**Kick-off: tomato harvesting robot**

A start-up that serves greenhouse growers can't find enough pickers for them. It needs a robot that drives along the pipe rails between two crop rows, cuts whole trusses and single fruit, and lays them in crates that it carries. Its first machines must be at work with growers this season, so no part may wait for long tooling. After that we build 20 a year. It is a premium product: reliability comes before price.

- **Track:** 51 mm pipes at 550 mm centres, tops 100 mm above the concrete, ramped at their ends. At least 0.4 m/s on the pipes. It also crosses the concrete path by itself.
- **Room:** 1,000 mm clear between the crop troughs, centred on the rails. Parked on the path, at most 1,750 mm long and 1,700 mm high. At most 350 kg with empty crates.
- **Crop:** on both sides, 800 to 1,200 mm above the rail tops and up to 680 mm from the aisle's middle. Trusses weigh up to 0.8 kg, single fruit 0.3 kg. A woody stalk takes 80 N to cut. Aim for 1,000 picks an hour.
- **Crates:** two Euro boxes, 600 × 400 × 220 mm, 200 N each when full. Fruit is let go below the rim. Full crates come to the machine's end, where someone takes them.
- **Other tools:** growers will try their own for trusses, on an ISO 9409-1-50-4-M6 face, with 4 kg carried beyond the weight of our tool.
- **Running time:** four hours on one 48 V charge.
- **People** share the aisles. Emergency stops to ISO 13850 within reach at both ends; safety distances to ISO 13855.
- **Climate:** warm, humid, with dripping leaves.

We have a general machine-building shop for metalwork, assembly and wiring, with outside suppliers for castings, mouldings, extrusions, gears, rubber, printing, electronics and coatings.

---

**Three tools in one aisle**

I start with the pick rate. If looking, reaching, cutting and laying down take 8 s, one tool makes 450 picks an hour and three make 1,350. So I need three tools. Three jointed arms would each sweep about a metre from a body only 1.5 m long, and would spend their time avoiding each other. Trusses are awkward to approach, so they get one six-axis arm. Single fruit gets two simpler pickers, one for each side, built from straight slides: along the row, up, and across. A swivel and a tilt follow. Each picker keeps to its own side.

The crates set the body. Two in line take 1,200 mm; three would take 1,800 and break the length limit. They stand on a belt in a well 496 wide, between two closed housings for the electrics. The arm stands on a bridge over the well, so that it serves both rows. The crate rims lie at 601 and the bridge's underside at 608, so a crate passes with 7 mm to spare and mustn't be heaped.

**Pipes and concrete under one axle**

A separate rail drive that lowers itself would need two more actuators. Instead, each driven axle carries a 200 mm floor wheel and a flanged 110 mm pipe wheel. The pipe wheel's tread hangs 45 mm higher, so on pipes 100 high the floor wheels hang 55 clear. Two idle pipe wheels and two castors carry the far end.

Loaded, I reckon with 350 kg. A 1-in-10 ramp takes 340 N and rolling about 100 N. Each 400 W worm gearmotor gives 24 N m, and 2 × 24 / 0.055 = 870 N on the pipes. At 520°/s the pipe wheel runs at 0.5 m/s.

The frame is welded square tube, 38.1 × 2.1, with laser-cut and folded sheet round it. At 20 a year this needs drilling jigs but no dies. Clearance holes and shims take up the weld's tolerance.

**What the shoulder carries**

Upper arm and forearm are 375 and 338 long. For a truss 680 out, the wrist and tool cover 285, which leaves 395 across. The links then still reach √(713² − 395²) = 594 above or below a shoulder at 990, more than the 255 above and 145 below that the crop band asks on the pipes.

Stretched level, 4 kg at 1.02 m adds 40 N m to an estimated 88 for the empty arm: 128 N m at the shoulder. A planetary gear with 10 arc minutes of play would let the tool wander 3 mm from this joint alone, so I take hollow strain wave units, 100 to 1, with their own crossed roller bearings. The motor gives 2.4 × 100 × 0.7 = 168 N m and the brake holds 250. The reducer's long-life rating is only 87, though it may average 140 and peak at 204. Trusses are light and the arm seldom works at full stretch, but the reducer's life isn't shown: the mean torque over a picking cycle must be worked out, and a larger unit taken if it falls short.

The elbow joint is of the same size and carries far less than the shoulder. The first joint is upright: its bearing takes the tilting load, and its motor only accelerates the arm. The fourth needs 12 N m for 4 kg at 0.31 m and an estimated 5 for wrist and tool, of the small unit's 24; the last two need less.

Two joint sizes serve six axes. Their housings and the elbow are sand cast in A356, which needs three patterns and follows the T shape with little waste; only seats, sockets and holes are machined. The links are 6061 tubes with bonded, pinned flanges. Caps are printed in nylon.

The pedestal's 82.55 × 3.2 tube sees 128 N m / 25,900 mm³ = 5 MPa. Tipping isn't near either: 128 N m over 3,100 N moves the centre of gravity 41 mm, and the pipes lie 275 out.

**The pickers' axes**

Slide and lift each have a ball screw of 10 mm lead and a 400 W servo in line: 2π × 1.27 × 0.9 / 0.01 = 718 N, which I rate at 700. I allow 10 kg for what the lift raises, 100 N. The reach has a 100 W servo, rated 170 N, folded back over a toothed belt, because a motor in line would stand out into the row. Lift and reach share one extruded section and the slide has a wider one, so there are two simple dies. Carriages and end blocks are milled, because each has a bored seat that must lie true to a flat face.

Fully out, the swivel stands 330 from the aisle's middle and the cup 430 beyond: 760. The tilt carries about 0.8 kg of tool at 0.33 m, the picking arm, and 0.3 kg of fruit at 0.43 m, together 4.2 N m. Its actuator gives 9. The swivel is the same unit and turns about an upright axis.

To set fruit down, the lift goes to 12 above its lower stop and the tilt 40° down. The stalk is then at 536, 65 below the rim.

**Cutting and holding**

All three tools are the same shears with different fingers. A sprung jaw closes before the blades and holds the stalk. At 66 mm from the pivot, 80 N asks 5.3 N m, which over the 24 mm drive lever is 220 N of a 300 N linear servo. On the pickers the stalk stands 86 mm from the pivot, where 80 N asks 287 before friction. A stalk caught at the very tip asks 320 N, above the rating but under the 400 N peak. The blades are hardened 420 stainless, ground on the shearing face. On the pickers the fingers are hollowed into a cup that sits on one fruit's shoulder.

**Power, people and wet leaves**

A 48 V, 63 Ah pack holds 3.0 kWh, so four hours allow 756 W on average. Computer, cameras and scanners take 87 W of that. The pack hangs low in the middle. I buy it, as well as motors, reducers, rails, screws, bearings, drives, safety devices and belt.

Four safety scanners look out under the body. At 1.6 m/s for 0.38 s plus 1,175 mm, their field must reach 1,800 beyond every blade. The stop buttons, bumper edges, brake release and charging socket open a dual-channel relay, which drops the drives' supply and closes the brakes.

The arm's power and bus run through its hollow joints; the tool and camera cables run outside in tied loops, which is easy to service but can catch on leaves. A smooth sleeve over the loops must still be designed. Chains carry the pickers' cables. Leads enter the housings through glands and grommets, foam closes the seams, louvres have filters, and the slides' floors have drains.

**Building it**

The frame is welded and coated first. Axles, castors and battery go on from below, then electrics, deck, conveyor, housing walls and bridge. Slides, shears and joints are built on the bench. Covers come last, and come off first for service. The truss tool comes off by three side screws; four more release its adapter plate and bare the standard face.

**Check against the brief**

- Tooling: no moulds, only two extrusion dies and three sand patterns; their delivery times are to be confirmed.
- Aisle: met, 462 from the middle against 500. The bumpers reach 425 and the parked elbow 433. Left loose, the service lead would hang out to about 520, so a clip under one of the side cover's screws holds it. It stands out to 462, and its slack lets it be pulled to 492 at most.
- Length and height: met, 1,555 and 1,525.
- Mass: met by estimate. My budget is 270 kg; the parts add up to nearly 310, still under 350. To be weighed.
- Speed: met, 0.5 m/s. The path is crossed on the floor wheels.
- Reach: met. The cups reach 760 out, and 753 to 1,253 above the rail tops with the tool level.
- Pick rate: to be tested.
- Crates: met for single fruit; how deep the arm lets a truss down is to be tested. The drum motor's 5 N m pulls 166 N; 400 N sliding at 0.3 needs 120.
- Cutting 80 N: met within the rating at the truss tool's normal cutting place, only within the peak at the tip. The pickers' 287 of 300 N leaves too little for friction to be called met: their force is to be measured, and the time that the servo may give its peak confirmed with its maker.
- 4 kg on the standard face: met by motor and brake, but above the shoulder reducer's long-life rating at full stretch; its life stays open until the mean torque is known.
- Four hours: to be tested.
- Safety distance: met on paper, with a field of 2,900 round the arm's first joint and 2,000 behind the robot, from scanners that see 3,000; stopping times to be tested.
- Stop buttons: met at the far end while no picker's shears hang over it, in front only while the arm stands and the pickers' tables are away. Each housing has one near either end. With its slide back, a picker can swing its shears over a far button, about 140 above it and lower when tilted; the controller needs limits that keep them off. At the far end they sit 115 behind the bumper, in front 325, because the wrist can swing down onto the first 260 of the housing. A hand reaches them straight along the housing's edge, and not round the column as it must for the one on the pedestal's back, but still under the arm. Within 31 of a slide's front end its table also stands over the button, only 47 above it. On the right the service lead passes 8 beside the button's head, and its slack can slip under the head and block it. The scanners stop the arm before anyone gets there, but they are muted while it is guided by hand. A place in front that is clear of the arm, the tables and the lead must still be worked out; the model has none.
- Wet climate: to be tested.
- Price: not costed.

design.py (build123d, millimetres) builds the pieces and their assembly, and ends with product, the parts list, where each made piece names the folder of its shop programs. Its other words: bodies: what moves as one, the first standing still; joins: how the copies of a body hold; joints: a tree, each at 0 in the pose drawn; stops: copies that meet at the end of a range; loops: pins that close a linkage; couples: gears, screws, belts and cables; followers: pushed along until they touch; rolls: how it runs on the floor; springs: their two ends; cables: drawn only; order: each copy with the way it comes from, and how far; show: about six seconds of the product at work; along: threaded on before the wire is fixed; carries: the load of its use; yearly: how many are made in a year; spec: the ratings, loads, sizes and flows of such a product; drives: what moves each axis; tools: tool points with their payload. Part 1 of 6:

FILE: design.py
"""Rail-riding tomato harvester: a six-axis arm for trusses and two linear-module pickers for single fruit, over a crate conveyor."""
import math
from functools import cache
from types import SimpleNamespace as Sizes

from build123d import *


# ---- Stock
LINER, SKIN, THIN, SHEET, STRIP, PLATE, SLAB, THICK = 0.91, 1.21, 1.52, 2.28, 3.04, 4.76, 6.35, 7.94
TUBE, TUBE_WALL, TUBE_R = 38.1, 2.1, 3
PITCH = {3: 0.5, 4: 0.7, 5: 0.8, 6: 1, 8: 1.25, 10: 1.5}
CLEAR = {3: 3.4, 4: 4.5, 5: 5.5, 6: 6.6, 8: 9, 10: 11}
CAP_HEAD = {3: 5.5, 4: 7, 5: 8.5, 6: 10, 8: 13, 10: 16}  # ISO 4762
COUNTERBORE = {3: 6.5, 4: 8, 5: 9.5, 6: 11}
SUNK_HEAD = 2.24  # ISO 10642, times the thread
FRAME_HOLE, BRIDGE_HOLE, PANEL_SHIM = 6.6, 12, 1  # for M5 and M10, and a washer at each end of a panel: they take up the welded frame's tolerance
EDGE_BREAK = 0.25  # of cut edges that a hand meets; sheets and channels that are too long for the tumbler are brushed to it
STOCK_PLAY = 0.3  # where a machined face meets a drawn tube or an extrusion
LEAD_IN, BEARING_GRIP, BEARING_SLIP, BEARING_FLOAT = 0.5, 0.01, 0.02, 0.5  # seats of outer rings are N7, or H7 where the bearing floats
RIVET_NUT = Sizes(d=7, head=7.8, long=9, plain=TUBE_WALL)  # M5, small countersunk head; setting folds a bulge behind the wall, which isn't drawn
CLINCH_NUTS = {3: (4.2, 6.3, 1.5), 4: (5.4, 7.9, 2), 5: (6.4, 8.7, 2)}  # self-clinching: hole, body, height
LOCKING_NUTS = {4: (7, 3.2, 5), 6: (10, 5.2, 7), 10: (16, 8.4, 11.4)}  # ISO 10511: flats, hexagon's height, whole height
HEX_HEAD = {6: (10, 4)}  # ISO 4017: flats, height
BOLT_SLEEVE = Sizes(d=15.875, wall=2.4, hole=16, long=TUBE - TUBE_WALL)  # keeps an M10 bolt from crushing a tube

# ---- Body
WIDTH = 800
LENGTH = 1500
WELL = 248  # half the opening between the side housings
SKIRT_LOW, SKIRT_TOP, HOUSING_TOP = 80, 320, 600
CORNER_R, BEND_R, SEAM, WALL_LIP = 6, 2, 0.5, 26
BUMPER_LOW, BUMPER_HIGH, BUMPER_OUT, BUMPER_R = 72, 118, 25, 35
BUMPER_Z = (BUMPER_LOW + BUMPER_HIGH) / 2
BUMPER_SCREWS = (100, 300, 600)  # along each side
SKIRT_SCREWS, COVER_SCREWS, WALL_SCREWS = (200, 295), (360, 560), (420, 560)  # heights
COVER_END_Y, VENT_Y, VENT_Z = 38, (255, 1245), 460
VENT = Sizes(hole=125, frame=150, screws=138, out=7, back=14, slats=8)  # filter louvre
LEAD_CLIP = Sizes(t=2, w=13, bore=8.4, drop=13)  # holds the service lead so far below a screw of the right cover
SEAM_TAPE, TOP_SEAM = (4, 4.5), 2.9  # foam, drawn at its free thickness: squeezed 1.1, where the welded frame may be 0.8 out
PANEL_HOLE, BUTTON_X, BUTTON_Z = 22.3, 324, (545, 465, 385)  # 22 mm panel devices, IEC 60947-5-1
WALL_DEVICES = {-1: ("Isolator", "Charging socket"), 1: ("Start button", "Mode switch", "Brake release")}  # on the rear walls, from the top down
STOP_X, STOP_Y, PEDESTAL_STOP_Z = 372, (1410, 300), 755  # two stop buttons on each housing, the front one behind the wrist's sweep but under the slide's table at its front end, and one on the pedestal's back, all over the 600 of ISO 13850
DRUM_PLUG = Sizes(d=8.5, long=22, sunk=8, way=23)  # M8, IEC 61076-2-104; its way through the panel leaves room for the take-up
WALL_GROMMET, SKIRT_GROMMET = (32, 7), (8, 5)  # hole, bore
POWER, FEED, MOTOR_LEAD, DATA, SIGNAL, TRUNK, ARM_CORE, CORE, SENSOR_LEAD, STRAND = 8, 9, 7, 5, 4, 3.5, 2.8, 2.2, 2.4, 1  # the cables' diameters
DECK_GROMMET = Sizes(hole=40, pcd=26, bores=(MOTOR_LEAD, MOTOR_LEAD, SIGNAL, DATA, MOTOR_LEAD, TRUNK, TRUNK, TRUNK))  # a sealed bore for each cable
GLAND_D, GLAND_Z = 16, 365  # M16 x 1.5

# ---- Frame and running gear
STATIONS = (31, 480, 1020, 1469)
FLOOR_WHEEL_D, FLOOR_WHEEL_W, FLOOR_WHEEL_X = 200, 40, 334
AXLE_D, AXLE_Y, AXLE_Z = 19.05, 190, FLOOR_WHEEL_D / 2
DRIVE_AXLE_X, IDLE_AXLE_HALF = (112, 393), 322
KEY_W, KEY_DEEP, KEY_TOP = 6, 3.5, 12.3  # DIN 6885, for shafts of 17 to 22
WHEEL_KEY, GEAR_KEY, IDLE_KEY = (302, 100), (153, 56), (272, 56)  # middle, length
RAIL_GAUGE, RAIL_PIPE = 550, 51  # greenhouse pipe rail
RAIL_WHEEL_D, RAIL_FLANGE_D, RAIL_FLANGE_T, RAIL_WHEEL_X = 110, 140, 9, (231, 308)
PILLOW = Sizes(h=33.3, long=127, wide=38, bolts=95, foot=14, body=22, seat=47, ring=28.2, short=12.7, grub=18.3)  # UCP204-12
GRUB_X, COLLAR_W = 14.5, 12
FRAME_LOW = AXLE_Z + PILLOW.h
FRAME_Z, FRAME_TOP = FRAME_LOW + TUBE / 2, FRAME_LOW + TUBE
SILL_X, INNER_X, RUNNER_X = WIDTH / 2 - SKIN - TUBE / 2, WELL + SKIN + TUBE / 2, 218
SILL_SCREW_Y = LENGTH / 2 - 25
BAY = STATIONS[1] - STATIONS[0] - TUBE
BAY_Y = (STATIONS[0] + STATIONS[1]) / 2
POST_TOP = HOUSING_TOP - PLATE
GEARBOX = Sizes(wide=78, side=96, pcd=75, offset=40, motor=150, lever=20)
TORQUE_BOLTS = (75, 105)
CASTOR_AT, CASTOR_BEAM_W, CASTOR_BEAM_END = (368, 1175), 104, 395  # the wheel stays 18 outboard of the pipe however it swivels
CASTOR_D = 50  # wheel diameter
CASTOR_W = 32  # tread width
CASTOR_H = 70  # total height, floor to plate top
CASTOR_PL = 80  # plate length
CASTOR_PW = 60  # plate width
CASTOR_PT = 4  # plate thickness
CASTOR_HX = 60  # bolt holes apart, along the plate's length
CASTOR_HY = 40  # bolt holes apart, along its width
CASTOR_HOLE = 6.6  # bolt hole
CASTOR_OFF = 22  # axle behind the swivel axis
CASTOR_HUB = 36  # hub length, between the fork's legs
CASTOR_AXLE = 8  # axle bolt
CASTOR_T = 3  # fork sheet thickness
CASTOR_RACE = 44  # diameter of the swivel bearing
CASTOR_RH = 8  # height of the swivel bearing
BATTERY, BATTERY_EARS = (330, 440, 170), (180, 150)
TRAY_W, TRAY_LOW, TRAY_SCREWS = 390, 85, (-150, 0, 150)
DECK_TOP, DECK_SCREW_X, DECK_EDGE = 301.5, 150, 3
GUARD_SCANNER = Sizes(screws=TRAY_SCREWS[1:], side=100, body=48, head=80, high=81)  # one under each end and each flank looks out under the bumper, above the pipes
PANEL_Z, PANEL_H, PANEL_FLANGE, PANEL_X = 385, 300, 33, INNER_X - TUBE / 2 + 4.5
PANEL_COLUMNS, PANEL_ROWS, PANEL_SCREW_X, PANEL_SCREW_Z = (-150, -90, -30, 30, 90, 150), (-100, 0, 100), 6, 120
# Units on the panels: width, rows that their ears span, depth, columns that their screws span
UNITS = {"Servo drive": (46, 200, 100, 0), "Arm controller": (215, 200, 105, 180), "Computer": (110, 200, 90, 60), "Converter 24 V": (54, 200, 90, 0), "Converter 12 V": (54, 200, 80, 0),
         "Safety relay": (45, 100, 100, 0), "Contactor": (54, 100, 90, 0), "Fuse box": (54, 200, 80, 0), "Precharge relay": (44, 0, 26, 60)}
TERMINAL, BATTERY_POLES, POLE_H = 4.5, [(-135, y) for y in (-160, -110)], 14
ARM_GLANDS, MOTOR_GLANDS, SCANNER_GLAND = ((340, 250), (374, 226)), ((332, 1345), (366, 1345)), (322, 1380)
DECK_GLANDS, STOP_GLAND, CHAIN_HOLE, SCANNER_AT = (*ARM_GLANDS, *MOTOR_GLANDS, SCANNER_GLAND), (312, 212), (286, 1352), (322, 1440)
# A tray and an apron shut each side housing off from below, and two ducts join the housings
CABLE_TRAY = Sizes(x=(INNER_X - TUBE / 2, SILL_X - TUBE / 2), top=206, low=160, end=4, play=0.3, gland=272)
APRON_LOW, END_SEAL = 195, (15, 1)  # the foam's width, and how far it is drawn into the skirt
DUCT = Sizes(w=88.9, h=38.1, wall=1.6, y=(340, 1085), z=224)
APRON_GLAND_Z = 220
APRON_GLANDS = {-1: Sizes(edges=(75, 1425), scanners=(136, 1364), battery=[LENGTH / 2 + y for _, y in BATTERY_POLES], motor=(446,)), 1: Sizes(brakes=(515, 419), motor=(446,))}  # along the row

# ---- Conveyor and crates
BELT_W, BELT_T, ROLLER_D, ROLLER_WALL, ROLLER_HALF = 414, 2, 60.325, 2.5, 212
CROWN = (0.8, 100)  # both rollers taper at their ends, which keeps the belt in the middle: diameter, length
BEAM_W, BEAM_H, BEAM_WALL, BEAM_X = 31.75, 63.5, 3.2, 228.5
BEAM_SPACER = (16, 12)  # diameter, height: the belt's return run hangs clear of the deck
BEAM_LOW = DECK_TOP + BEAM_SPACER[1]
BEAM_Z, BED_T = BEAM_LOW + BEAM_H / 2, 1.9
ROLLER_Y, ROLLER_Z = (40, 1425), BEAM_LOW + BEAM_H + BED_T - ROLLER_D / 2
BED_GAP, BED_SCREWS, KEY_WAY_D = 36, (200, 730, 1260), 10  # a screw and its key pass the bed and the upper wall
BRACKET = Sizes(w=30, nose=36, half=32, body=70, tongue=50, window=(-27, 18), high=24, screws=(85, 107), pull=6, seat=31)
TAKE_UP, TAKE_UP_PLAY, TAKE_UP_THREAD, SHAFT_FLATS, SHAFT_SLOT = (-21, 11), 0.1, 13, 11, (11.1, 15.1)
ROLLER_SHAFT_D, ROLLER_SHAFT_HALF, ROLLER_END_T, ROLLER_BEARING = 15, 243, 16, (15, 32, 9)  # 6002
ROLLER_SHIM = (21, 1.2)  # DIN 988
CRATE, CRATE_Y = (400, 600, 220), (460, 1070)  # Euro box
CRATE_RIB, CRATE_RIBS_X, CRATE_RIBS_Z, CRATE_GRIP = 14, (108, 152), (76, 140, 196), (124, 188, 206)
CRATE_DRAIN = (8, 13)  # in the middle of each end: diameter, height
BELT_TOP = ROLLER_Z + ROLLER_D / 2 + BELT_T

# ---- Bridge and pedestal
ARM_Y, BRIDGE_HALF, BRIDGE_DEEP, PAD_W, BRIDGE_BOLT_Y = 222, 281, 224, 30, 88
BRIDGE_TOP = HOUSING_TOP + THICK + SLAB
COLUMN, SLEEVE, COLUMN_TOP, HEAD, HEAD_T, HEAD_TOP = 82.55, 101.6, 716, 150, 12.7, 852
GUSSET, GUSSET_TOE, GUSSET_Y = (205, 50), 4, 30
HEAD_GUSSET, HEAD_GUSSET_X = (23, 48), 16
COLUMN_GLAND_Z = 690  # the stop button's lead leaves the column here

# ---- Arm
UPPER_ARM, FOREARM = 375, 338
UPPER_ANGLE, FOREARM_ANGLE, ARM_RANGE = -2, 136, 175
SHOULDER_Z = 990
BASE_D, BASE_T, BASE_NECK, BASE_BORE, BASE_PCD, BASE_GLAND_Z = 148, 10, 106, 94, 130, 24
GLAND_SEAT = (23, 52)  # diameter, from the axis
BAND_STRETCH = 0.021  # a band's bore is drawn as sold, smaller than the seat that stretches it
GASKET_T, GASKET_GAP, GASKET_INSET, LEAD_SLOT = 3, 2.1, (1.5, 8), 8  # the foam is drawn at its free thickness
BAND_T, SOCKET_WALL, SOCKET_SCREWS, CAP_WALL, CAP_R, JOINT_GAP, LIP_SQUEEZE = 2.5, 6, 6, 2.5, 5, 2, 0.2
# A joint: z = 0 is the reducer's seat
BIG = Sizes(name="Large", d=116, band=12, branch=86, branch_z=-48, root=106, end=-123, slant=22, screw=4, count=8, out_count=16, dowel=(4, 12), lead=37.8, radial=12, floor=52, pin=16,
            gear=Sizes(od=110, flange=9, pcd=102, body=90, deep=27.5, out=21, out_d=76, out_pcd=57, shaft=35, bore=29, in_d=42, in_pcd=35.5, in_z=-33.5, series="25, high torque,", rated=87, peak=204, grams=(1100, 400, 180)),
            motor=Sizes(od=85, stack=23, long=34, gap=63, bore=51, z=-38, shoulder=81, torque=2.4, grams=(300, 170, 210)),
            collar=56, step=28, shaft_bore=18, shaft_screw=35, flat=1, bush=(19, 10), bearing=(25, 37, 7), bearing_name="6805", rear=-70, plate=104, plate_t=7, plate_pcd=94, recess=0.5,
            brake=(70, 20), brake_torque=2.5, brake_screw=25, tube=(15, 15.875, 1.5), posts=(30, 10), seat_screw=16, out_screw=16, plate_screw=16, speed=150,
            pcb=Sizes(piece="Large driver board", d=100, bore=15, pcd=88, tube_plug=(-37, 0), branch_plug=(30.5, -27), wrist_plugs=20, bus_plugs=((-15, 7.5), (37, 8))))
SMALL = Sizes(name="Small", d=88, band=10, branch=75, branch_z=-31, root=81, end=-97, slant=21, screw=3, count=6, out_count=12, dowel=(3, 10), lead=26.3, radial=10, floor=36, pin=10,
              gear=Sizes(od=80, flange=7, pcd=74, body=64, deep=28.5, out=20, out_d=54, out_pcd=40, shaft=24, bore=19, in_d=32, in_pcd=25.5, in_z=-35.5, series="17", rated=24, peak=54, grams=(520, 180, 100)),
              motor=Sizes(od=60, stack=10, long=19, gap=43, bore=33, z=-39, shoulder=57, torque=0.5, grams=(70, 50, 50)),
              collar=38, step=19.5, shaft_bore=13.5, shaft_screw=20, flat=0.6, bush=(14, 8), bearing=(17, 26, 5), bearing_name="6803", rear=-57, plate=77, plate_t=7, plate_pcd=69, recess=2,
              brake=(48, 12), brake_torque=0.5, brake_screw=16, tube=(12, 12.7, 1.2), posts=(20, 8), seat_screw=12, out_screw=12, plate_screw=16, speed=180,
              pcb=Sizes(piece="Driver board", d=77, bore=15, pcd=67, plugs=(-19, 15), bus_plugs=((-27.5, 7.5), (27, -7))))
REDUCER_PLAY = 0.02  # in its seat
# A diamond pin: its head under size, its lands and waist times that size, its shank over that size, the shank's grip (p6 in H7), and its room at each end
DIAMOND = Sizes(under=0.02, land=0.25, waist=0.8, step=1, grip=0.02, room=0.1)
SPIGOT_RELIEF = 0.4  # a tube's flange seats on the socket's rim, and stays clear of its floor
PILOT, RATIO, POST_ANGLE, BOARD_T, NOTCH_D = 2.5, 100, 60, 1.6, 12
PLUG_PAIR, PLUG_MOUTH, XT30_MOUTH, XT30_PITCH = (-6.2, 4.2), 4.2, 13.1, 5  # the wrists' two supply plugs lie side by side; a plug's mouth from its place
MOTOR_PLUG, BRAKE_PLUG, BRAKE_LEAD, BUTTON_PLUG, UPRIGHT_PLUG_H = 27.5, 26.5, 24, (27, -15), 4.2  # motor and brake are plugged in under the board
OUTPUT_RING_D, MOTOR_RING_D, RING_T, READ_CHIP_H, READ_GAP, READ_RADII = 29, (30, 44.5), 2.5, 0.9, 0.5, (11.25, 18.4)  # nonius rings of 32 pole pairs, with poles of 1.28 and 2 mm
FLANGE_HUB, TUBE_COLLAR, BUSH_SUNK, RING_HUB = (12, 9), 1.5, 2, 9  # the hub: wider than the cable tube, high
ROTOR_ANGLE = -30  # a key reaches the motor ring's set screw between the standoffs
STANDOFF_FLATS, STANDOFF_THREAD = 5.5, 6
for j in (BIG, SMALL):
    j.rim = j.gear.out - PILOT  # where the next link begins
    j.socket = j.d - 2 * SOCKET_WALL
    j.rotor = (j.motor.z + 2, j.motor.z - j.motor.stack - 2)
    j.plate_back = j.rear - j.plate_t
    j.brake_z = j.plate_back + j.recess
    j.board = j.plate_back - j.posts[0]
    j.rings = j.board + READ_CHIP_H + READ_GAP
    j.shaft_end = j.rings + RING_T + 1
    j.ring_screw = j.shaft_end + 2.7
    j.hub = j.rim + j.band + FLANGE_HUB[1]
    j.cap_seat = j.board - BOARD_T - j.posts[1]
CROSS_PIN = (3, 4)  # clocks a flange on its tube while the glue sets: diameter, from the tube's end
UPPER_TUBE, FORE_TUBE, ARM_TUBE_WALL = 88.9, 73.025, 3
SHOULDER_FLARE, ELBOW_FLARE, FORE_FLARE = (12, 36), (6, 18), (6, 22)  # straight, whole
ELBOW = Sizes(branch_z=58, branch=80, end=110, dome=8, wall=5)
TOOL_FLANGE = Sizes(long=54, end=12, bore=68, pilot=31.5, pcd=50, hole=22, button=30)  # ISO 9409-1-50-4-M6
FLANGE_LABEL = Sizes(long=20, wide=5, deep=1.5, z=28, angle=20)  # the recess for the serial number's tag
CABLE_TIE, FORE_TIES, UPPER_TIE = Sizes(w=4.8, t=1.2, head=(7.6, 5.5, 6), loop=2.2, off=7.8), (60, 140), 124  # the ties' places along the tubes
ADAPTER = Sizes(d=76, collar=8, waist=66, step=26, tip=54, long=33, boss=(30, 12), bore=22, seat=25, screw_angle=60, screw_sunk=0.4)
TOOL_RISE = 7

# ---- Shears: x points to the fruit
SHEAR = Sizes(long=100, half=35, low=-18.5, top=16.2, back=8, room=28, floor=-11, table=4, shelf=7.5, corner=4, mount=(11, 10), gland=16)
SHEAR_LID_SCREWS = [(x, y) for x in (15, 82) for y in (-31.5, 31.5)]
ACTUATOR = Sizes(x=(13, 63), y=(-27.5, 7.5), top=10, rod=6, rod_y=-21.5, rod_z=4.1, stroke=14, screws=((22, -8), (48, -8)), rated=300, peak=400)
ROD_COLLAR, ROD_EYE = (42, 45), (10, 11, 5.2)
BLADE_SHEET, PIVOT_D, PIVOT_L, PIVOT_HEAD, PIVOT_THREAD = 3.42, 5, 25, (9, 4), 7
# The drive pin's nut draws its shoulder onto the blade with 2800 N: it would take 3 N m to tip it, and the stalled servo gives 1.3
DRIVE_PIN_D, DRIVE_PIN_L, DRIVE_PIN_THREAD, DRIVE_PIN_NUT = 6, 12, (4, 8), (7, 4.2)
BLADE_T, BLADE_TIP, BLADE_EDGE, BLADE_LAP, BLADE_BEVEL, SHEAR_OPEN, CUT_X = 3.35, 180, 112, 1, 40, 32, 150
PIVOT, DRIVE_LEVER, BLADE_SCREWS = (84, 3), 24, ((71, -1.5), (71, 6.5))
DRIVE_PIN = (PIVOT[0] - ACTUATOR.stroke / 2, PIVOT[1] - DRIVE_LEVER)
DISC_SPRING = Sizes(d=8, bore=4.2, t=0.4, free=0.6, fitted=0.45)  # DIN 2093 A: the nut is set so that it presses the blades together with 210 N
FINGER = Sizes(x=(114, 177), low=-8, screws=((122, 7.8), (146, 7.8)), pad=2)
# The pickers' cup sits on one fruit's shoulder, above its neighbours. The stalk is cut 6.35 over the fruit, and the blades end 9.7 over it, under the truss's stem
CUP = Sizes(d=40, x=170, roof=1)
JAW = Sizes(hub=15, sleeve=8, play=0.3, arm=28, arm_top=0.5, lead=5.5, ball=14, teeth=(3, 1.2))  # the sprung finger shuts so many degrees ahead of the blade
JAW_SPRING = Sizes(d=16, wire=2.2, coils=10, free=59, x=(44, 84), y=19, z=-2.4, hole=17)
CAMERA, CAMERA_SCREWS = (23, 42, 26), 36
WEDGE = Sizes(toe=(86, 99), t=3, w=20, angle=35, long=52, camera=27, screws=((94, -5.5), (94, 5.5)))  # turns the camera toward the cut

# ---- Linear modules: x along the stroke toward the motor, z up from the channel's back
MODULE_X, SLIDE_FRONT, MAST_Y, POD_T, POD_SHOULDER = 322, 352, 630, 12, 54
LEAD, BUFFERS, BUFFER_D, COVER_T = 10, {"Long": 25, "Medium": 19, "Short": 13}, 14, THIN
DATUM, FLOOR_STOCK, END_DOWEL, SHIM = (2.4, 2), 0.5, (4, 16, 10), (130, 30, 0.46)  # the rib that the first rail lies against; a dowel's size and place
SLIDE_Z = HOUSING_TOP + SHIM[2]
RAIL_20 = Sizes(name="Slide", w=20, h=15.5, rows=(0,), pitch=60, screw=5, sink=8.5, screw_l=12, tapped=6, block=(69, 42, 28), holes=(32, 32), thread=5, deep=7)
RAIL_WIDE = Sizes(name="Wide", w=42, h=9.5, rows=(-11.5, 11.5), pitch=40, screw=4, sink=4.5, screw_l=10, tapped=7.1, block=(55, 60, 16), holes=(20, 45), thread=4, deep=5)
RAIL_LONG = Sizes(**vars(RAIL_WIDE) | dict(block=(74, 60, 16), holes=(35, 45)))  # the same rail with its long block, for the lift's overhung load
NUT_16 = Sizes(screw=16, d=28, long=42, flange=(48, 38, 10), pcd=38, thread=5, head=(12, 28, 12), tail=(10, 26, 8), head_name="3001", tail_name="6000", end=10, proud=2)
NUT_12 = Sizes(screw=12, d=24, long=36, flange=(40, 30, 8), pcd=32, thread=4, head=(8, 22, 7), tail=(8, 22, 7), head_name="608", tail_name="608", end=8, proud=0)
NARROW = dict(w=88, wall=3, floor=9, side=56, rails=(0,), axis=41, body=58, roof=71, wings=(30, 40), top=78, cover=28, wing_screw=5, block_y=34, cover_y=12, sensor_y=36, buffer_y=33, groove=(4, 1.5), block_screw=35)
SLIDE = Sizes(name="Slide", w=140, wall=4, floor=6, side=52, rails=(-42, 42), rail=RAIL_20, axis=50, body=68, roof=80, wings=(47, 65), top=86, cover=44, wing_screw=6, block_y=55, cover_y=12, sensor_y=15, buffer_y=34,
              groove=None, block_screw=35, nut=NUT_16, buffers=("Long", "Short"), idle=12, drive=20, carriage=120, block_x=0, wing_x=46, stroke=600, at=221, first_hole=22)
# The lift's block lies off its carriage's middle, clear of the nut's flange
LIFT = Sizes(name="Lift", **NARROW, rail=RAIL_LONG, nut=NUT_16, buffers=("Medium", "Medium"), idle=24, drive=20, carriage=60, block_x=7.5, wing_x=20, stroke=500, at=252, first_hole=40)
REACH = Sizes(name="Reach", **NARROW, rail=RAIL_WIDE, nut=NUT_12, buffers=("Medium", "Short"), idle=10, drive=10, carriage=36, block_x=0, wing_x=0, stroke=280, at=17, first_hole=24)
SENSOR_LEAD_IN, SENSOR_ROOM = 12, 23  # a limit sensor switches about 5 before the buffer is met; room for its lead
for m in (SLIDE, LIFT, REACH):
    m.long = m.idle + sum(BUFFERS[b] for b in m.buffers) + m.carriage + m.stroke + m.drive
    m.x = m.idle + BUFFERS[m.buffers[0]] + m.carriage / 2 + m.at  # the carriage's middle
    m.block_at = m.x + m.block_x
    m.inner, m.deck = m.w / 2 - m.wall, m.floor + m.rail.block[2]
    m.rail_holes = tuple(range(m.first_hole, m.long - m.drive - 5, m.rail.pitch))
    m.rail_screws = [(x, y + v) for x in m.rail_holes for y in m.rails for v in m.rail.rows]
    m.datum = m.rails[0] + m.rail.w / 2
    m.dowels = [(x, END_DOWEL[2]) for x in (m.idle / 2, m.long - m.drive / 2)]
    m.sensors = (m.block_at - m.at - m.rail.block[0] / 2 + SENSOR_LEAD_IN, min(m.block_at - m.at + m.stroke + m.rail.block[0] / 2 - SENSOR_LEAD_IN, m.long - m.drive - SENSOR_ROOM))
    m.wing_y = sum(m.wings) / 2
    m.wing_holes = [(x, y) for x in sorted({-m.wing_x, m.wing_x}) for y in (-m.wing_y, m.wing_y)]
    m.block_holes = [(m.block_x + a * m.rail.holes[0] / 2, y + b * m.rail.holes[1] / 2) for y in m.rails for a in (-1, 1) for b in (-1, 1)]
SLIDE_BOLTS, SLIDE_BOLT_Y, FOOT_TIE_Z = (90, 460, 740), 14, 45
BONDED_SEAL, DRAINS = (6.7, 11, 1), Sizes(d=7, x=(130, 400, 690), y=(-59, 0, 59))  # a drain between the rails and beside each
LIFT_HOLE_Y, MOUNT_Y, LIFT_HOLES, REACH_HOLES, REACH_BOLTS = 28, 30, tuple(range(85, 600, 50)), (68, 168), (238, 318)
SERVO_60, SERVO_40 = Sizes(side=60, long=108, pilot=50, pcd=70, shaft=14, out=30, flange=8), Sizes(side=40, long=100, pilot=30, pcd=46, shaft=8, out=14)
SERVO_OUTLETS = ((-11, 34), (11, 42))  # power, encoder
SLIDE_SERVO_ANGLE = 90  # the slides' outlets look outboard, and the swivel bracket passes over the motor
MOUNT_L, MOUNT_FLOOR, COUPLING = 69, (24, 10), (30, 14, 54)  # diameter, from, to
PULLEY_D, PULLEY_X, PULLEY_CENTRES, GUARD_H, MOTOR_PLATE_SCREWS = 19, (4, 14), 70, 13.5, 32
BELT_TAKE_UP, PULLEY_FLAT, THIN_NUT = 2, 0.5, 13
CLAMP_SCREW, SCREW_KEY, MOTOR_KEY = (4, 10.5), (3, 10, 21, 1.8), (5, 12, 22, 3)  # the head's seat; DIN 6885: width, length, middle, depth in the shaft
LOCK_NUT, SENSOR_H, POD_SCREW, BELT_GUARD_SCREWS = (19, 8), 11, (38, 22), (-20, 20)
TABLE, TABLE_AHEAD = (128, 220, 19), 50  # its middle lies ahead of the carriage's
TABLE_TOP = SLIDE_Z + SLIDE.top + TABLE[2]
SLIDE_Y, LIFT_Z = SLIDE_FRONT + SLIDE.x, TABLE_TOP + LIFT.x
REACH_X, REACH_Y = 3, MAST_Y + LIFT.top + THICK
CARRIER_X, LIFT_CHAIN_X, SLIDE_CHAIN_X = (212, 366), 242, 215
GUARD_X, GUARD_Z, GUARD_DEEP, GUARD_HOLES = 203, (TABLE_TOP + 115, TABLE_TOP + 637), (20, 28), 78  # its lip, and how far it laps the mast
# A chain's r is that of its outside. Its cables bend on 54, 54 and 38: 7.6 times the thickest one's diameter, or more
LARGE_LINKS = dict(walls=(3, 4), link=26, thread=4, plate=4.5, holes=((-12, 0), (12, 0)))
LIFT_CHAIN = Sizes(w=40, t=18, r=63, runs=(400, 150), screws=(128, 10), **LARGE_LINKS)  # fixed run, moving run; where each is screwed, from its end
SLIDE_CHAIN = Sizes(w=60, t=24, r=66, runs=(320, 130), screws=(12, 12), **LARGE_LINKS)
REACH_CHAIN = Sizes(w=23, t=12, r=44, runs=(152, 33), screws=(9, 9), walls=(1.5, 3), link=13, thread=3, plate=4, holes=((0, -4), (0, 4)))  # it lies on its side under the beam
CHAINS = {SLIDE.name: SLIDE_CHAIN, LIFT.name: LIFT_CHAIN, REACH.name: REACH_CHAIN}
CHAIN_SCREW, SHELF_Z, SHELF_Y, SHELF_SCREWS = SLIDE_CHAIN.holes[1][0], 635, (340, 940), (400, 640, 880)
SHELF_SCREW_Z, CHAIN_BRACKET_Y, CHAIN_BRACKET_W = 616, (520, 534), 30
GUARD_SCREW_X, GUARD_SCREW_Z = [z - TABLE_TOP for z in (GUARD_Z[0] + 40, sum(GUARD_Z) / 2, GUARD_Z[1] - 40)], 16
SLIDE_CHAIN_Y = sum(CHAIN_BRACKET_Y) / 2 + SLIDE_CHAIN.screws[1] - SLIDE_CHAIN.runs[1]  # the middle of its bend
SLIDE_CHAIN_TOP = SHELF_Z + 2 * SLIDE_CHAIN.r
LIFT_CHAIN_Y, LIFT_CHAIN_Z = MAST_Y + LIFT.top - LIFT_CHAIN.r, GUARD_Z[0] + GUARD_HOLES + LIFT_CHAIN.runs[0] - LIFT_CHAIN.screws[0]
GUARD_Y = LIFT_CHAIN_Y - LIFT_CHAIN.r - SKIN  # the guard stands proud of the mast
REACH_CHAIN_X, REACH_CHAIN_Y, REACH_CHAIN_DROP = 63, REACH_Y + REACH.top - REACH_CHAIN.r, 59.5  # the middle of its bend, and how far that lies under the beam's
CHAIN_GUIDE = Sizes(x=169, long=94, high=24, lap=10, screws=28)  # the angle under the beam that bears the chain's fixed run
SWIVEL = Sizes(d=60, high=57, out=40, out_t=5, pcd=48, out_pcd=24, y=60, drop=80, w=64, bend=11, range=(-10, 90))
TILT = Sizes(high=SWIVEL.high, z=48, w=56, side=32, front=45, bend=6, range=(-15, 42))  # dips the cups into the crate
TILT_HALF = (TILT.high + SWIVEL.out_t) / 2
PROBE = Sizes(long=260, w=44, t=24, wall=3, screws=11, ends=(20, 12), corner=4.2)

X, Y, Z = Vector(1, 0, 0), Vector(0, 1, 0), Vector(0, 0, 1)
CUT, BELOW = Mode.SUBTRACT, (Align.CENTER, Align.CENTER, Align.MAX)


# ---- Features that the pieces share
def frame(origin=(0, 0, 0), z=Z, x=None):
    return Location(Plane(Vector(origin), x_dir=x, z_dir=z))


def polar(pcd, count, z=0, start=0):
    return [(pcd / 2 * math.cos(a), pcd / 2 * math.sin(a), z) for a in (math.radians(start + 360 * k / count) for k in range(count))]


def both(*values):
    return [s * v for v in values for s in (-1, 1)]


def block(xs, ys, zs, mode=Mode.ADD):
    with Locations((min(xs), min(ys), min(zs))):
        Box(*(max(v) - min(v) for v in (xs, ys, zs)), align=Align.MIN, mode=mode)


def rods(d, long, ends, out=Z, mode=Mode.ADD):
    """Cylinders that end at these points and lie behind them."""
    with Locations(*[frame(p, out) for p in ends]):
        Cylinder(d / 2, long, align=BELOW, mode=mode)


def holes(d, deep, mouths, out=Z):
    rods(d, deep, mouths, out, CUT)


def sunk_holes(thread, deep, mouths, out=Z):
    head = SUNK_HEAD * thread
    holes(CLEAR[thread], deep, mouths, out)
    with Locations(*[frame(p, out) for p in mouths]):
        Cone(CLEAR[thread] / 2, head / 2, (head - CLEAR[thread]) / 2, align=BELOW, mode=CUT)


def break_mouths(d, mouths, out=Z):
    with Locations(*[frame(p, out) for p in mouths]):
        Cone(d / 2, d / 2 + EDGE_BREAK, EDGE_BREAK, align=BELOW, mode=CUT)


def bored_holes(thread, deep, sink, mouths, out=Z):
    holes(CLEAR[thread], deep, mouths, out)
    holes(COUNTERBORE[thread], sink, mouths, out)


def outline(corners):
    """A face through corners (u, v); a third number rounds the corner, or chamfers it if it is negative."""
    edges, ends = [], []
    for k, (u, v, *size) in enumerate(corners):
        at = Vector(u, v)
        a, b = ((Vector(*corners[i % len(corners)][:2]) - at).normalized() for i in (k - 1, k + 1))
        half, size = math.radians(a.get_angle(b)) / 2, size[0] if size else 0
        back = size / math.tan(half) if size > 0 else -size
        ends.append((at + a * back, at + b * back))
        if size > 0:
            edges.append(Edge.make_three_point_arc(ends[-1][0], at + (a + b).normalized() * (size / math.sin(half) - size), ends[-1][1]))
        elif size:
            edges.append(Edge.make_line(*ends[-1]))
    edges += [Edge.make_line(p[1], q[0]) for p, q in zip(ends, ends[1:] + ends[:1]) if (p[1] - q[0]).length > 1e-6]
    return Face(Wire.combine(edges)[0])


def box_corners(us, vs, size=0):
    return [(us[0], vs[0], size), (us[1], vs[0], size), (us[1], vs[1], size), (us[0], vs[1], size)]


def prism(corners, axis, span, mode=Mode.ADD):
    """Extrudes an outline along X (corners are y, z), Y (x, z) or Z (x, y)."""
    plane = Plane.YZ if axis == X else Plane.XZ if axis == Y else Plane.XY
    extrude(Pos(axis * min(span)) * (plane * outline(corners)), amount=max(span) - min(span), dir=axis, mode=mode)


def turned(corners, at=Location(), mode=Mode.ADD):
    """Revolves corners (diameter, z) about the z axis of at."""
    revolve(at * (Plane.XZ * outline([(d / 2, *rest) for d, *rest in corners])), Axis(at), mode=mode)


def folded(path, t, radii, axis, span):
    """Sheet whose one face follows path, and whose metal lies to the left of it; radii are inside the bends."""
    points, near, far = [Vector(p) for p in path], [], []
    radii = radii if isinstance(radii, tuple) else (radii,) * len(path)
    sides = [Z.cross(b - a).normalized() for a, b in zip(points, points[1:])]
    for k, p in enumerate(points):
        a, b = sides[max(k - 1, 0)], sides[min(k, len(sides) - 1)]
        q, turn = p + (a + b) * (t / (1 + a.dot(b))), a.cross(b).Z
        r = radii[k - 1] if abs(turn) > 1e-6 else None
        near.append((p.X, p.Y, r + t * (turn > 0) if r else 0))
        far.append((q.X, q.Y, r + t * (turn < 0) if r else 0))
    prism(near + far[::-1], axis, span)


def break_edges(sheet, t, size):
    """Chamfers both sides of a sheet's cut rim, whose faces are no wider than the sheet is thick."""
    if size:
        rim = [e for face in sheet.faces() if 2 * face.area / face.outer_wire().length < t for e in face.edges()]
        chamfer([e for e in rim if rim.count(e) == 1], size)


def square_tube(w, h, wall, axis, span):
    prism(box_corners(both(w / 2), both(h / 2), max(TUBE_R, wall + 0.9)), axis, span)
    prism(box_corners(both(w / 2 - wall), both(h / 2 - wall), 0.9), axis, span, CUT)


def hexagon(flats):
    return [p[:2] for p in polar(flats / math.cos(math.pi / 6), 6)]


@cache
def make_ring(bore, d, long):
    with BuildPart() as ring:
        turned(box_corners((bore, d), (0, long)))
    return ring.part


# ---- Frame
def axle_bolts(z):
    return [(0, AXLE_Y + y, z) for y in both(PILLOW.bolts / 2)]


def nut_seats(piece):
    """The mouths of the tube's rivet nuts, by the way that they face."""
    h = TUBE / 2
    return {"Sill": [(X, [(h, y, 0) for y in (SILL_SCREW_Y, LENGTH - SILL_SCREW_Y)]), (-X, [(-h, y, 0) for y in (SILL_SCREW_Y, LENGTH - SILL_SCREW_Y)]),
                     (-Z, [(0, LENGTH / 2 + y, -h) for y in both(sum(GUARD_SCANNER.screws) / 2)])],
            "Cross tube": [(-Z, [(x, 0, -h) for x in TRAY_SCREWS])],
            "Runner": [(X * s, [(s * h, y, 0) for y in TORQUE_BOLTS]) for s in (-1, 1)],
            "Outer post": [(X, [(h, 0, z) for z in SKIRT_SCREWS] + [(h, y, z) for y in both(COVER_END_Y - STATIONS[0]) for z in COVER_SCREWS])],
            "Inner post": [(-X, [(-h, 0, z) for z in WALL_SCREWS])] + [(Y * s, [(PANEL_SCREW_X, s * h, PANEL_Z + z) for z in both(PANEL_SCREW_Z)]) for s in (-1, 1)],
            "Bearer": [(Z, [(x, 0, h) for x in both(DECK_SCREW_X, BEAM_X)])]}[piece]


def rivet_nut_holes(wall, mouths, out=Z):
    n = RIVET_NUT
    for p in mouths:
        turned([(0, 0), (n.head, 0), (n.d, (n.d - n.head) / 2), (n.d, -wall), (0, -wall)], frame(p, out), CUT)


def nut_holes(piece):
    for out, mouths in nut_seats(piece):
        rivet_nut_holes(TUBE_WALL, mouths, out)


def sleeved_holes(mouths, out=Z):
    """A sleeve drops through the near wall, and stands on the far one."""
    holes(CLEAR[10], TUBE, mouths, out)
    holes(BOLT_SLEEVE.hole, TUBE_WALL, mouths, out)


def bridge_bolts(z):
    return [(0, ARM_Y + y, z) for y in both(BRIDGE_BOLT_Y)]


def make_sill():
    with BuildPart() as sill:
        square_tube(TUBE, TUBE, TUBE_WALL, Y, (STATIONS[0] - TUBE / 2, STATIONS[-1] + TUBE / 2))
        sleeved_holes(axle_bolts(TUBE / 2))
        nut_holes("Sill")
    return sill.part


def make_cross_tube():
    with BuildPart() as tube:
        square_tube(TUBE, TUBE, TUBE_WALL, X, both(SILL_X - TUBE / 2))
        nut_holes("Cross tube")
    return tube.part


def make_runner():
    with BuildPart() as runner:
        square_tube(TUBE, TUBE, TUBE_WALL, Y, (BAY_Y - BAY / 2, BAY_Y + BAY / 2))
        sleeved_holes(axle_bolts(TUBE / 2))
        nut_holes("Runner")
    return runner.part


def make_outer_post():
    with BuildPart() as post:
        square_tube(TUBE, TUBE, TUBE_WALL, Z, (FRAME_TOP, POST_TOP))
        nut_holes("Outer post")
    return post.part


def make_inner_post():
    with BuildPart() as post:
        square_tube(TUBE, TUBE, TUBE_WALL, Z, (FRAME_TOP, POST_TOP))
        nut_holes("Inner post")
    return post.part


def make_bearer():
    with BuildPart() as bearer:
        square_tube(TUBE, TUBE, TUBE_WALL, X, both(INNER_X - TUBE / 2))
        nut_holes("Bearer")
    return bearer.part


def make_top_rail():
    with BuildPart() as rail:
        square_tube(TUBE, TUBE, TUBE_WALL, Y, (BAY_Y - BAY / 2, BAY_Y + BAY / 2))
        sleeved_holes(bridge_bolts(-TUBE / 2), -Z)
    return rail.part


def make_bolt_sleeve():
    s = BOLT_SLEEVE
    with BuildPart() as sleeve:
        turned(box_corners((s.d - 2 * s.wall, s.d), (-s.long, 0)))
    return sleeve.part


def make_side_tray(edge=EDGE_BREAK):
    """The housing's floor: it passes over the wheel, and folds down onto the sill."""
    t = CABLE_TRAY
    with BuildPart() as tray:
        folded([(t.x[1], t.low), (t.x[1], t.top), (t.x[0], t.top)], LINER, 1.5, Y, both(LENGTH / 2 - t.end))
        break_edges(tray, LINER, edge)
        for station in STATIONS:  # round the inner posts and the cross tubes
            span = [station - LENGTH / 2 + y for y in both(TUBE / 2 + t.play)]
            block((t.x[0], t.x[0] + TUBE), span, (t.top - LINER, t.top), CUT)
            block((t.x[1] - LINER, t.x[1]), span, (t.low, FRAME_TOP), CUT)
        holes(GLAND_D + 0.3, LINER, [(t.gland, 0, t.top)])
    return tray.part


def apron_glands(side):
    return [y for ys in vars(APRON_GLANDS[side]).values() for y in ys]


def apron(side):
    """The housing's inner wall below the deck; x runs along the row, and y up."""
    hole = TUBE / 2 + CABLE_TRAY.play
    with BuildPart() as sheet:
        prism(box_corners((CABLE_TRAY.end, LENGTH - CABLE_TRAY.end), (APRON_LOW, SKIRT_TOP), 1), Z, both(LINER / 2))
        with BuildSketch():
            with Locations(*[(y, DECK_TOP - THIN - TUBE / 2) for y in STATIONS]):  # the bearers
                RectangleRounded(2 * hole, 2 * hole, TUBE_R)
            with Locations(*[(y, DUCT.z) for y in DUCT.y]):
                RectangleRounded(DUCT.w - 2 * DUCT.wall, DUCT.h - 2 * DUCT.wall, 1)
        extrude(amount=LINER, both=True, mode=CUT)
        holes(GLAND_D + 0.3, LINER, [(y, APRON_GLAND_Z, LINER / 2) for y in apron_glands(side)])
    return sheet.part


def make_cable_duct():
    with BuildPart() as duct:
        square_tube(DUCT.w, DUCT.h, DUCT.wall, X, both(CABLE_TRAY.x[0] - LINER))
    return duct.part


def top_outline(gap):
    """So far inside the housing's skin."""
    inner, outer, edge = WELL + SKIN + gap, WIDTH / 2 - SKIN - gap, SKIN + gap
    small, large = (max(r - gap, 1) for r in (BEND_R, CORNER_R))
    return [(inner, edge, small), (outer, edge, large), (outer, LENGTH - edge, large), (inner, LENGTH - edge, small)]


def make_top_plate():
    with BuildPart() as plate:
        prism(top_outline(TOP_SEAM), Z, both(PLATE / 2))
        holes(BRIDGE_HOLE, PLATE, [(INNER_X, y, z) for _, y, z in bridge_bolts(PLATE / 2)])
        holes(CLEAR[6], PLATE, [(MODULE_X + x, SLIDE_FRONT + y, PLATE / 2) for x in both(SLIDE_BOLT_Y) for y in SLIDE_BOLTS])
        holes(DECK_GROMMET.hole, PLATE, [(*CHAIN_HOLE, PLATE / 2)])
        holes(GLAND_D, PLATE, [(*p, PLATE / 2) for p in (*DECK_GLANDS, STOP_GLAND)])
        holes(PANEL_HOLE, PLATE, [(STOP_X, y, PLATE / 2) for y in STOP_Y])
        holes(3, PLATE, [(SCANNER_AT[0], SCANNER_AT[1] + y, PLATE / 2) for y in both(CAMERA_SCREWS / 2)])
    return plate.part


def castor_holes(z):
    return [(u, v, z) for u in both(CASTOR_HY / 2) for v in both(CASTOR_HX / 2)]


def make_castor_beam():
    """A channel under sill and runner; the castor's axis is its origin."""
    half, top = CASTOR_BEAM_W / 2, FRAME_LOW - CASTOR_H
    with BuildPart() as beam:
        folded([(-half, top), (-half, 0), (half, 0), (half, top)], SLAB, 8, X, (RUNNER_X - TUBE / 2 - CASTOR_AT[0], CASTOR_BEAM_END - CASTOR_AT[0]))
        holes(6, SLAB, castor_holes(SLAB))
    return beam.part


# ---- Covers
def make_skirt(edge=EDGE_BREAK):
    half = WIDTH / 2
    with BuildPart() as skirt:
        folded([(-half, (LENGTH - SEAM) / 2), (-half, 0), (half, 0), (half, (LENGTH - SEAM) / 2)], SKIN, CORNER_R, Z, (SKIRT_LOW, SKIRT_TOP))
        break_edges(skirt, SKIN, edge)
        for s in (-1, 1):
            holes(FRAME_HOLE, SKIN, [(s * half, y, z) for y in STATIONS[:2] for z in SKIRT_SCREWS] + [(s * half, SILL_SCREW_Y, FRAME_Z)], X * s)
            holes(CLEAR[5], SKIN, [(s * half, y, BUMPER_Z) for y in BUMPER_SCREWS], X * s)
        holes(SKIRT_GROMMET[0], SKIN, [(0, 0, BUMPER_Z)], -Y)  # the safety edge's lead
    return skirt.part


def housing_wall(wall, side, edge):
    half = WIDTH / 2
    path = [(half, LENGTH - WALL_LIP), (half, LENGTH), (WELL, LENGTH), (WELL, 0), (half, 0), (half, WALL_LIP)]
    folded([(side * x, y) for x, y in path][::side], SKIN, (CORNER_R, BEND_R, BEND_R, CORNER_R), Z, (SKIRT_TOP + SEAM, HOUSING_TOP))
    break_edges(wall, SKIN, edge)
    holes(FRAME_HOLE, SKIN, [(side * WELL, y, z) for y in STATIONS for z in WALL_SCREWS], -X * side)


def make_left_wall(edge=EDGE_BREAK):
    with BuildPart() as wall:
        housing_wall(wall, -1, edge)
        holes(PANEL_HOLE, SKIN, [(-BUTTON_X, LENGTH, z) for z in BUTTON_Z[:2]], Y)  # isolator, charging socket
    return wall.part


def make_right_wall(edge=EDGE_BREAK):
    with BuildPart() as wall:
        housing_wall(wall, 1, edge)
        holes(PANEL_HOLE, SKIN, [(BUTTON_X, LENGTH, z) for z in BUTTON_Z], Y)  # start button, mode switch, brake release
        holes(WALL_GROMMET[0], SKIN, [(WELL, ROLLER_Y[1], ROLLER_Z)], -X)  # the drum motor's plug
    return wall.part


def cover_screws():
    shift = COVER_END_Y - STATIONS[0]
    return [(y + (shift if y < LENGTH / 2 else -shift) - LENGTH / 2, z) for y in STATIONS for z in COVER_SCREWS]


def vent_screws(y, z):
    return [(y + u, VENT_Z + v, z) for u in both(VENT.screws / 2) for v in both(VENT.screws / 2)]


def make_side_cover(edge=EDGE_BREAK):
    with BuildPart() as cover:
        prism(box_corners(both(LENGTH / 2 - WALL_LIP - SEAM), (SKIRT_TOP + SEAM, HOUSING_TOP), 1), Z, (0, SKIN))
        break_edges(cover, SKIN, edge)
        holes(FRAME_HOLE, SKIN, [(*p, SKIN) for p in cover_screws()])
        holes(GLAND_D + 0.3, SKIN, [(0, GLAND_Z, SKIN)])
        for y in VENT_Y:
            prism(box_corners([y - LENGTH / 2 + u for u in both(VENT.hole / 2)], [VENT_Z + v for v in both(VENT.hole / 2)], 3), Z, (0, SKIN), CUT)
            holes(CLEAR[4], SKIN, vent_screws(y - LENGTH / 2, SKIN))
    return cover.part


def make_deck():
    half = WELL - 1
    with BuildPart() as deck:
        folded([(-half, SKIRT_TOP - DECK_TOP + THIN), (-half, 0), (half, 0), (half, SKIRT_TOP - DECK_TOP + THIN)], THIN, 2, Y, (DECK_EDGE, LENGTH - DECK_EDGE))
        holes(FRAME_HOLE, THIN, [(x, y, THIN) for x in both(DECK_SCREW_X) for y in STATIONS[::3]] + [(x, y, THIN) for x in both(BEAM_X) for y in STATIONS[1:3]])
    return deck.part


def battery_screws(z):
    return [(x, y, z) for x in both(BATTERY_EARS[0]) for y in both(BATTERY_EARS[1])]

def make_battery_tray(edge=EDGE_BREAK):
    pitch = (STATIONS[2] - STATIONS[1]) / 2
    out, wall = pitch + TUBE / 2, pitch - TUBE / 2 - 4
    with BuildPart() as tray:
        folded([(-out, FRAME_LOW - SHEET), (-wall, FRAME_LOW - SHEET), (-wall, TRAY_LOW), (wall, TRAY_LOW), (wall, FRAME_LOW - SHEET), (out, FRAME_LOW - SHEET)], SHEET, 2.5, X, both(TRAY_W / 2))
        break_edges(tray, SHEET, edge)
        holes(FRAME_HOLE, SHEET, [(x, y, FRAME_LOW) for x in TRAY_SCREWS for y in both(pitch)])
        holes(CLINCH_NUTS[5][0], SHEET, battery_screws(TRAY_LOW + SHEET))
    return tray.part


def make_panel():
    half = BAY / 2 - PANEL_SHIM
    with BuildPart() as panel:
        folded([(-half, PANEL_FLANGE), (-half, 0), (half, 0), (half, PANEL_FLANGE)], SHEET, 2.5, Y, both(PANEL_H / 2))
        holes(CLINCH_NUTS[4][0], SHEET, [(u, v, SHEET) for u in PANEL_COLUMNS for v in PANEL_ROWS])
        holes(DRUM_PLUG.way, SHEET, [(u, ROLLER_Z - PANEL_Z, SHEET) for u in both(ROLLER_Y[1] - LENGTH + BAY_Y)])  # the drum motor's plug
        holes(FRAME_HOLE, BAY, [(half, v, INNER_X + PANEL_SCREW_X - PANEL_X) for v in both(PANEL_SCREW_Z)], X)
    return panel.part


# ---- Running gear
def keyway(x, long):
    with BuildSketch(Plane.XY.offset(AXLE_D / 2 - KEY_DEEP), mode=Mode.PRIVATE) as slot, Locations((x, 0)):
        SlotOverall(long, KEY_W)
    return slot.sketch


def keyed_bore(span):
    holes(AXLE_D + 0.05, span[1] - span[0], [(span[1], 0, 0)], X)
    block(span, both(KEY_W / 2), (0, KEY_TOP), CUT)


def make_drive_axle():
    with BuildPart() as axle:
        rods(AXLE_D, DRIVE_AXLE_X[1] - DRIVE_AXLE_X[0], [(DRIVE_AXLE_X[1], 0, 0)], X)
        for key in (WHEEL_KEY, GEAR_KEY):
            extrude(keyway(*key), amount=KEY_DEEP, mode=CUT)
    return axle.part


def make_idle_axle():
    with BuildPart() as axle:
        rods(AXLE_D, 2 * IDLE_AXLE_HALF, [(IDLE_AXLE_HALF, 0, 0)], X)
        for x in both(IDLE_KEY[0]):
            extrude(keyway(x, IDLE_KEY[1]), amount=KEY_DEEP, mode=CUT)
    return axle.part


def make_rail_wheel():
    a, b = RAIL_WHEEL_X
    face = (RAIL_GAUGE - RAIL_PIPE) / 2 - 1
    with BuildPart() as wheel:
        turned([(AXLE_D + 0.03, a, -1), (PILLOW.ring, a), (PILLOW.ring, face - RAIL_FLANGE_T), (RAIL_FLANGE_D, face - RAIL_FLANGE_T, -1), (RAIL_FLANGE_D, face - 3),
                (RAIL_WHEEL_D, face), (RAIL_WHEEL_D, b, -2), (AXLE_D + 0.03, b, -1)])
        block((0, KEY_TOP), both(KEY_W / 2), (a, b), CUT)
    return wheel.part


def make_torque_plate():
    r, top = GEARBOX.side / 2, FRAME_TOP - AXLE_Z
    with BuildPart() as plate:
        prism([(r, -r, 10), (r, top, 5), (TORQUE_BOLTS[0] - AXLE_Y - 14, top, 5), (TORQUE_BOLTS[0] - AXLE_Y - 14, PILLOW.h, 5), (-r, -r, 10)], Z, (0, SLAB))
        holes(AXLE_D + 21, SLAB, [(0, 0, SLAB)])
        holes(FRAME_HOLE, SLAB, [(y - AXLE_Y, FRAME_Z - AXLE_Z, SLAB) for y in TORQUE_BOLTS])
        holes(CLEAR[6], SLAB, polar(GEARBOX.pcd, 4, SLAB, 0)[::2] + [(0, -GEARBOX.pcd / 2, SLAB)])
    return plate.part


# ---- Conveyor
BEAM_Y = (ROLLER_Y[0] + BRACKET.body, ROLLER_Y[1] - BRACKET.body)
BRACKET_SCREW_Y = [y + s * v for y, s in zip(ROLLER_Y, (1, -1)) for v in BRACKET.screws]


def make_conveyor_beam():
    with BuildPart() as beam:
        square_tube(BEAM_W, BEAM_H, BEAM_WALL, Y, BEAM_Y)
        holes(FRAME_HOLE, BEAM_H, [(0, y, BEAM_H / 2) for y in STATIONS[1:3]])
        holes(KEY_WAY_D, BEAM_WALL, [(0, y, BEAM_H / 2) for y in STATIONS[1:3]])
        rivet_nut_holes(BEAM_WALL, [(0, y, BEAM_H / 2) for y in BED_SCREWS])
        sunk_holes(5, BEAM_WALL, [(BEAM_W / 2, y, 0) for y in BRACKET_SCREW_Y], X)
        sunk_holes(5, BEAM_WALL, [(-BEAM_W / 2, y, 0) for y in BRACKET_SCREW_Y], -X)
    return beam.part


def make_belt_bed():
    with BuildPart() as bed:
        wide, neck = BEAM_X + BEAM_W / 2, ROLLER_HALF
        side = [(neck, ROLLER_Y[0] + BED_GAP, 3), (neck, BEAM_Y[0]), (wide, BEAM_Y[0], 3), (wide, BEAM_Y[1], 3), (neck, BEAM_Y[1]), (neck, ROLLER_Y[1] - BED_GAP, 3)]
        prism(side + [(-x, *rest) for x, *rest in side[::-1]], Z, (0, BED_T))
        holes(KEY_WAY_D, BED_T, [(x, y, BED_T) for x in both(BEAM_X) for y in STATIONS[1:3]])
        holes(CLEAR[5], BED_T, [(x, y, BED_T) for x in both(BEAM_X) for y in BED_SCREWS])
    return bed.part


def bracket_outline(long):
    b = BRACKET
    return [(-b.nose, -b.half, b.half - 2), (long, -b.half), (long, b.half), (-b.nose, b.half, b.half - 2)]


def make_roller_bracket():
    b, drop = BRACKET, BEAM_Z - ROLLER_Z
    with BuildPart() as bracket:
        prism(bracket_outline(b.body), X, both(b.w / 2))
        prism(box_corners((b.body, b.body + b.tongue), [drop + z for z in both(BEAM_H / 2 - BEAM_WALL - 1)]), X, both(BEAM_W / 2 - BEAM_WALL - STOCK_PLAY))  # enters the beam
        prism(box_corners(b.window, both(b.high / 2), 4), X, both(b.w / 2), CUT)
        bored_holes(4, b.nose + b.window[0], b.nose - b.seat, [(0, -b.nose, z) for z in both(b.pull)], -Y)
        holes(5, b.w, [(b.w / 2, y, drop) for y in b.screws], X)
        holes(5, b.half - b.high / 2, [(0, 0, b.half)])  # a set screw locks the take-up block
    return bracket.part


def make_take_up_block():
    """The flats of a roller's shaft lie in its slot, which takes the drum motor's torque."""
    with BuildPart() as slider:
        prism(box_corners(TAKE_UP, both(BRACKET.high / 2 - TAKE_UP_PLAY), 4.5), X, both(BRACKET.w / 2))
        prism(box_corners(both(SHAFT_SLOT[0] / 2), both(SHAFT_SLOT[1] / 2)), X, both(BRACKET.w / 2), CUT)
        holes(4, TAKE_UP_THREAD, [(0, TAKE_UP[0], z) for z in both(BRACKET.pull)], -Y)
    return slider.part


def shaft_flats():
    for s in (-1, 1):
        for end in (-1, 1):
            block(both(ROLLER_SHAFT_D), (s * SHAFT_FLATS / 2, s * ROLLER_SHAFT_D), (end * (BEAM_X - BRACKET.w / 2), end * ROLLER_SHAFT_HALF), CUT)


def crown(end):
    """The outside of a roller, from -end to end."""
    half = [(ROLLER_D, end - CROWN[1]), (ROLLER_D - CROWN[0], end)]
    return [(d, -z) for d, z in half[::-1]] + half


def make_roller_tube():
    bore, end = ROLLER_D - 2 * ROLLER_WALL, ROLLER_HALF - 2
    with BuildPart() as tube:
        turned(crown(end) + [(bore, end), (bore, -end)])
    return tube.part


def make_roller_end():
    bore, seat, wide = ROLLER_BEARING
    with BuildPart() as end:
        plug = ROLLER_D - 2 * ROLLER_WALL - STOCK_PLAY
        seat -= BEARING_GRIP
        turned([(seat, 0, -LEAD_IN), (ROLLER_D - CROWN[0], 0, -LEAD_IN), (ROLLER_D - CROWN[0], -2), (plug, -2), (plug, -ROLLER_END_T, -1), (ROLLER_BEARING[1] - 4, -ROLLER_END_T), (ROLLER_BEARING[1] - 4, -wide), (seat, -wide)])
    return end.part


def make_roller_shaft():
    shoulder = ROLLER_HALF - ROLLER_BEARING[2]
    with BuildPart() as shaft:
        half = [(0, ROLLER_SHAFT_HALF), (ROLLER_SHAFT_D - 0.02, ROLLER_SHAFT_HALF, -LEAD_IN), (ROLLER_SHAFT_D - 0.02, shoulder), (AXLE_D, shoulder)]
        turned([(d, -z, *rest) for d, z, *rest in half] + half[::-1])
        shaft_flats()
    return shaft.part


# ---- Bridge and pedestal
def make_bridge_plate(edge=EDGE_BREAK):
    with BuildPart() as plate:
        prism(box_corners(both(BRIDGE_HALF), both(BRIDGE_DEEP / 2), 5), Z, (0, SLAB))
        break_edges(plate, SLAB, edge)
        holes(BRIDGE_HOLE, SLAB, [(x, y, SLAB) for x in both(INNER_X) for y in both(BRIDGE_BOLT_Y)])
        holes(30, SLAB, [(0, 0, SLAB)])  # vents the column
    return plate.part
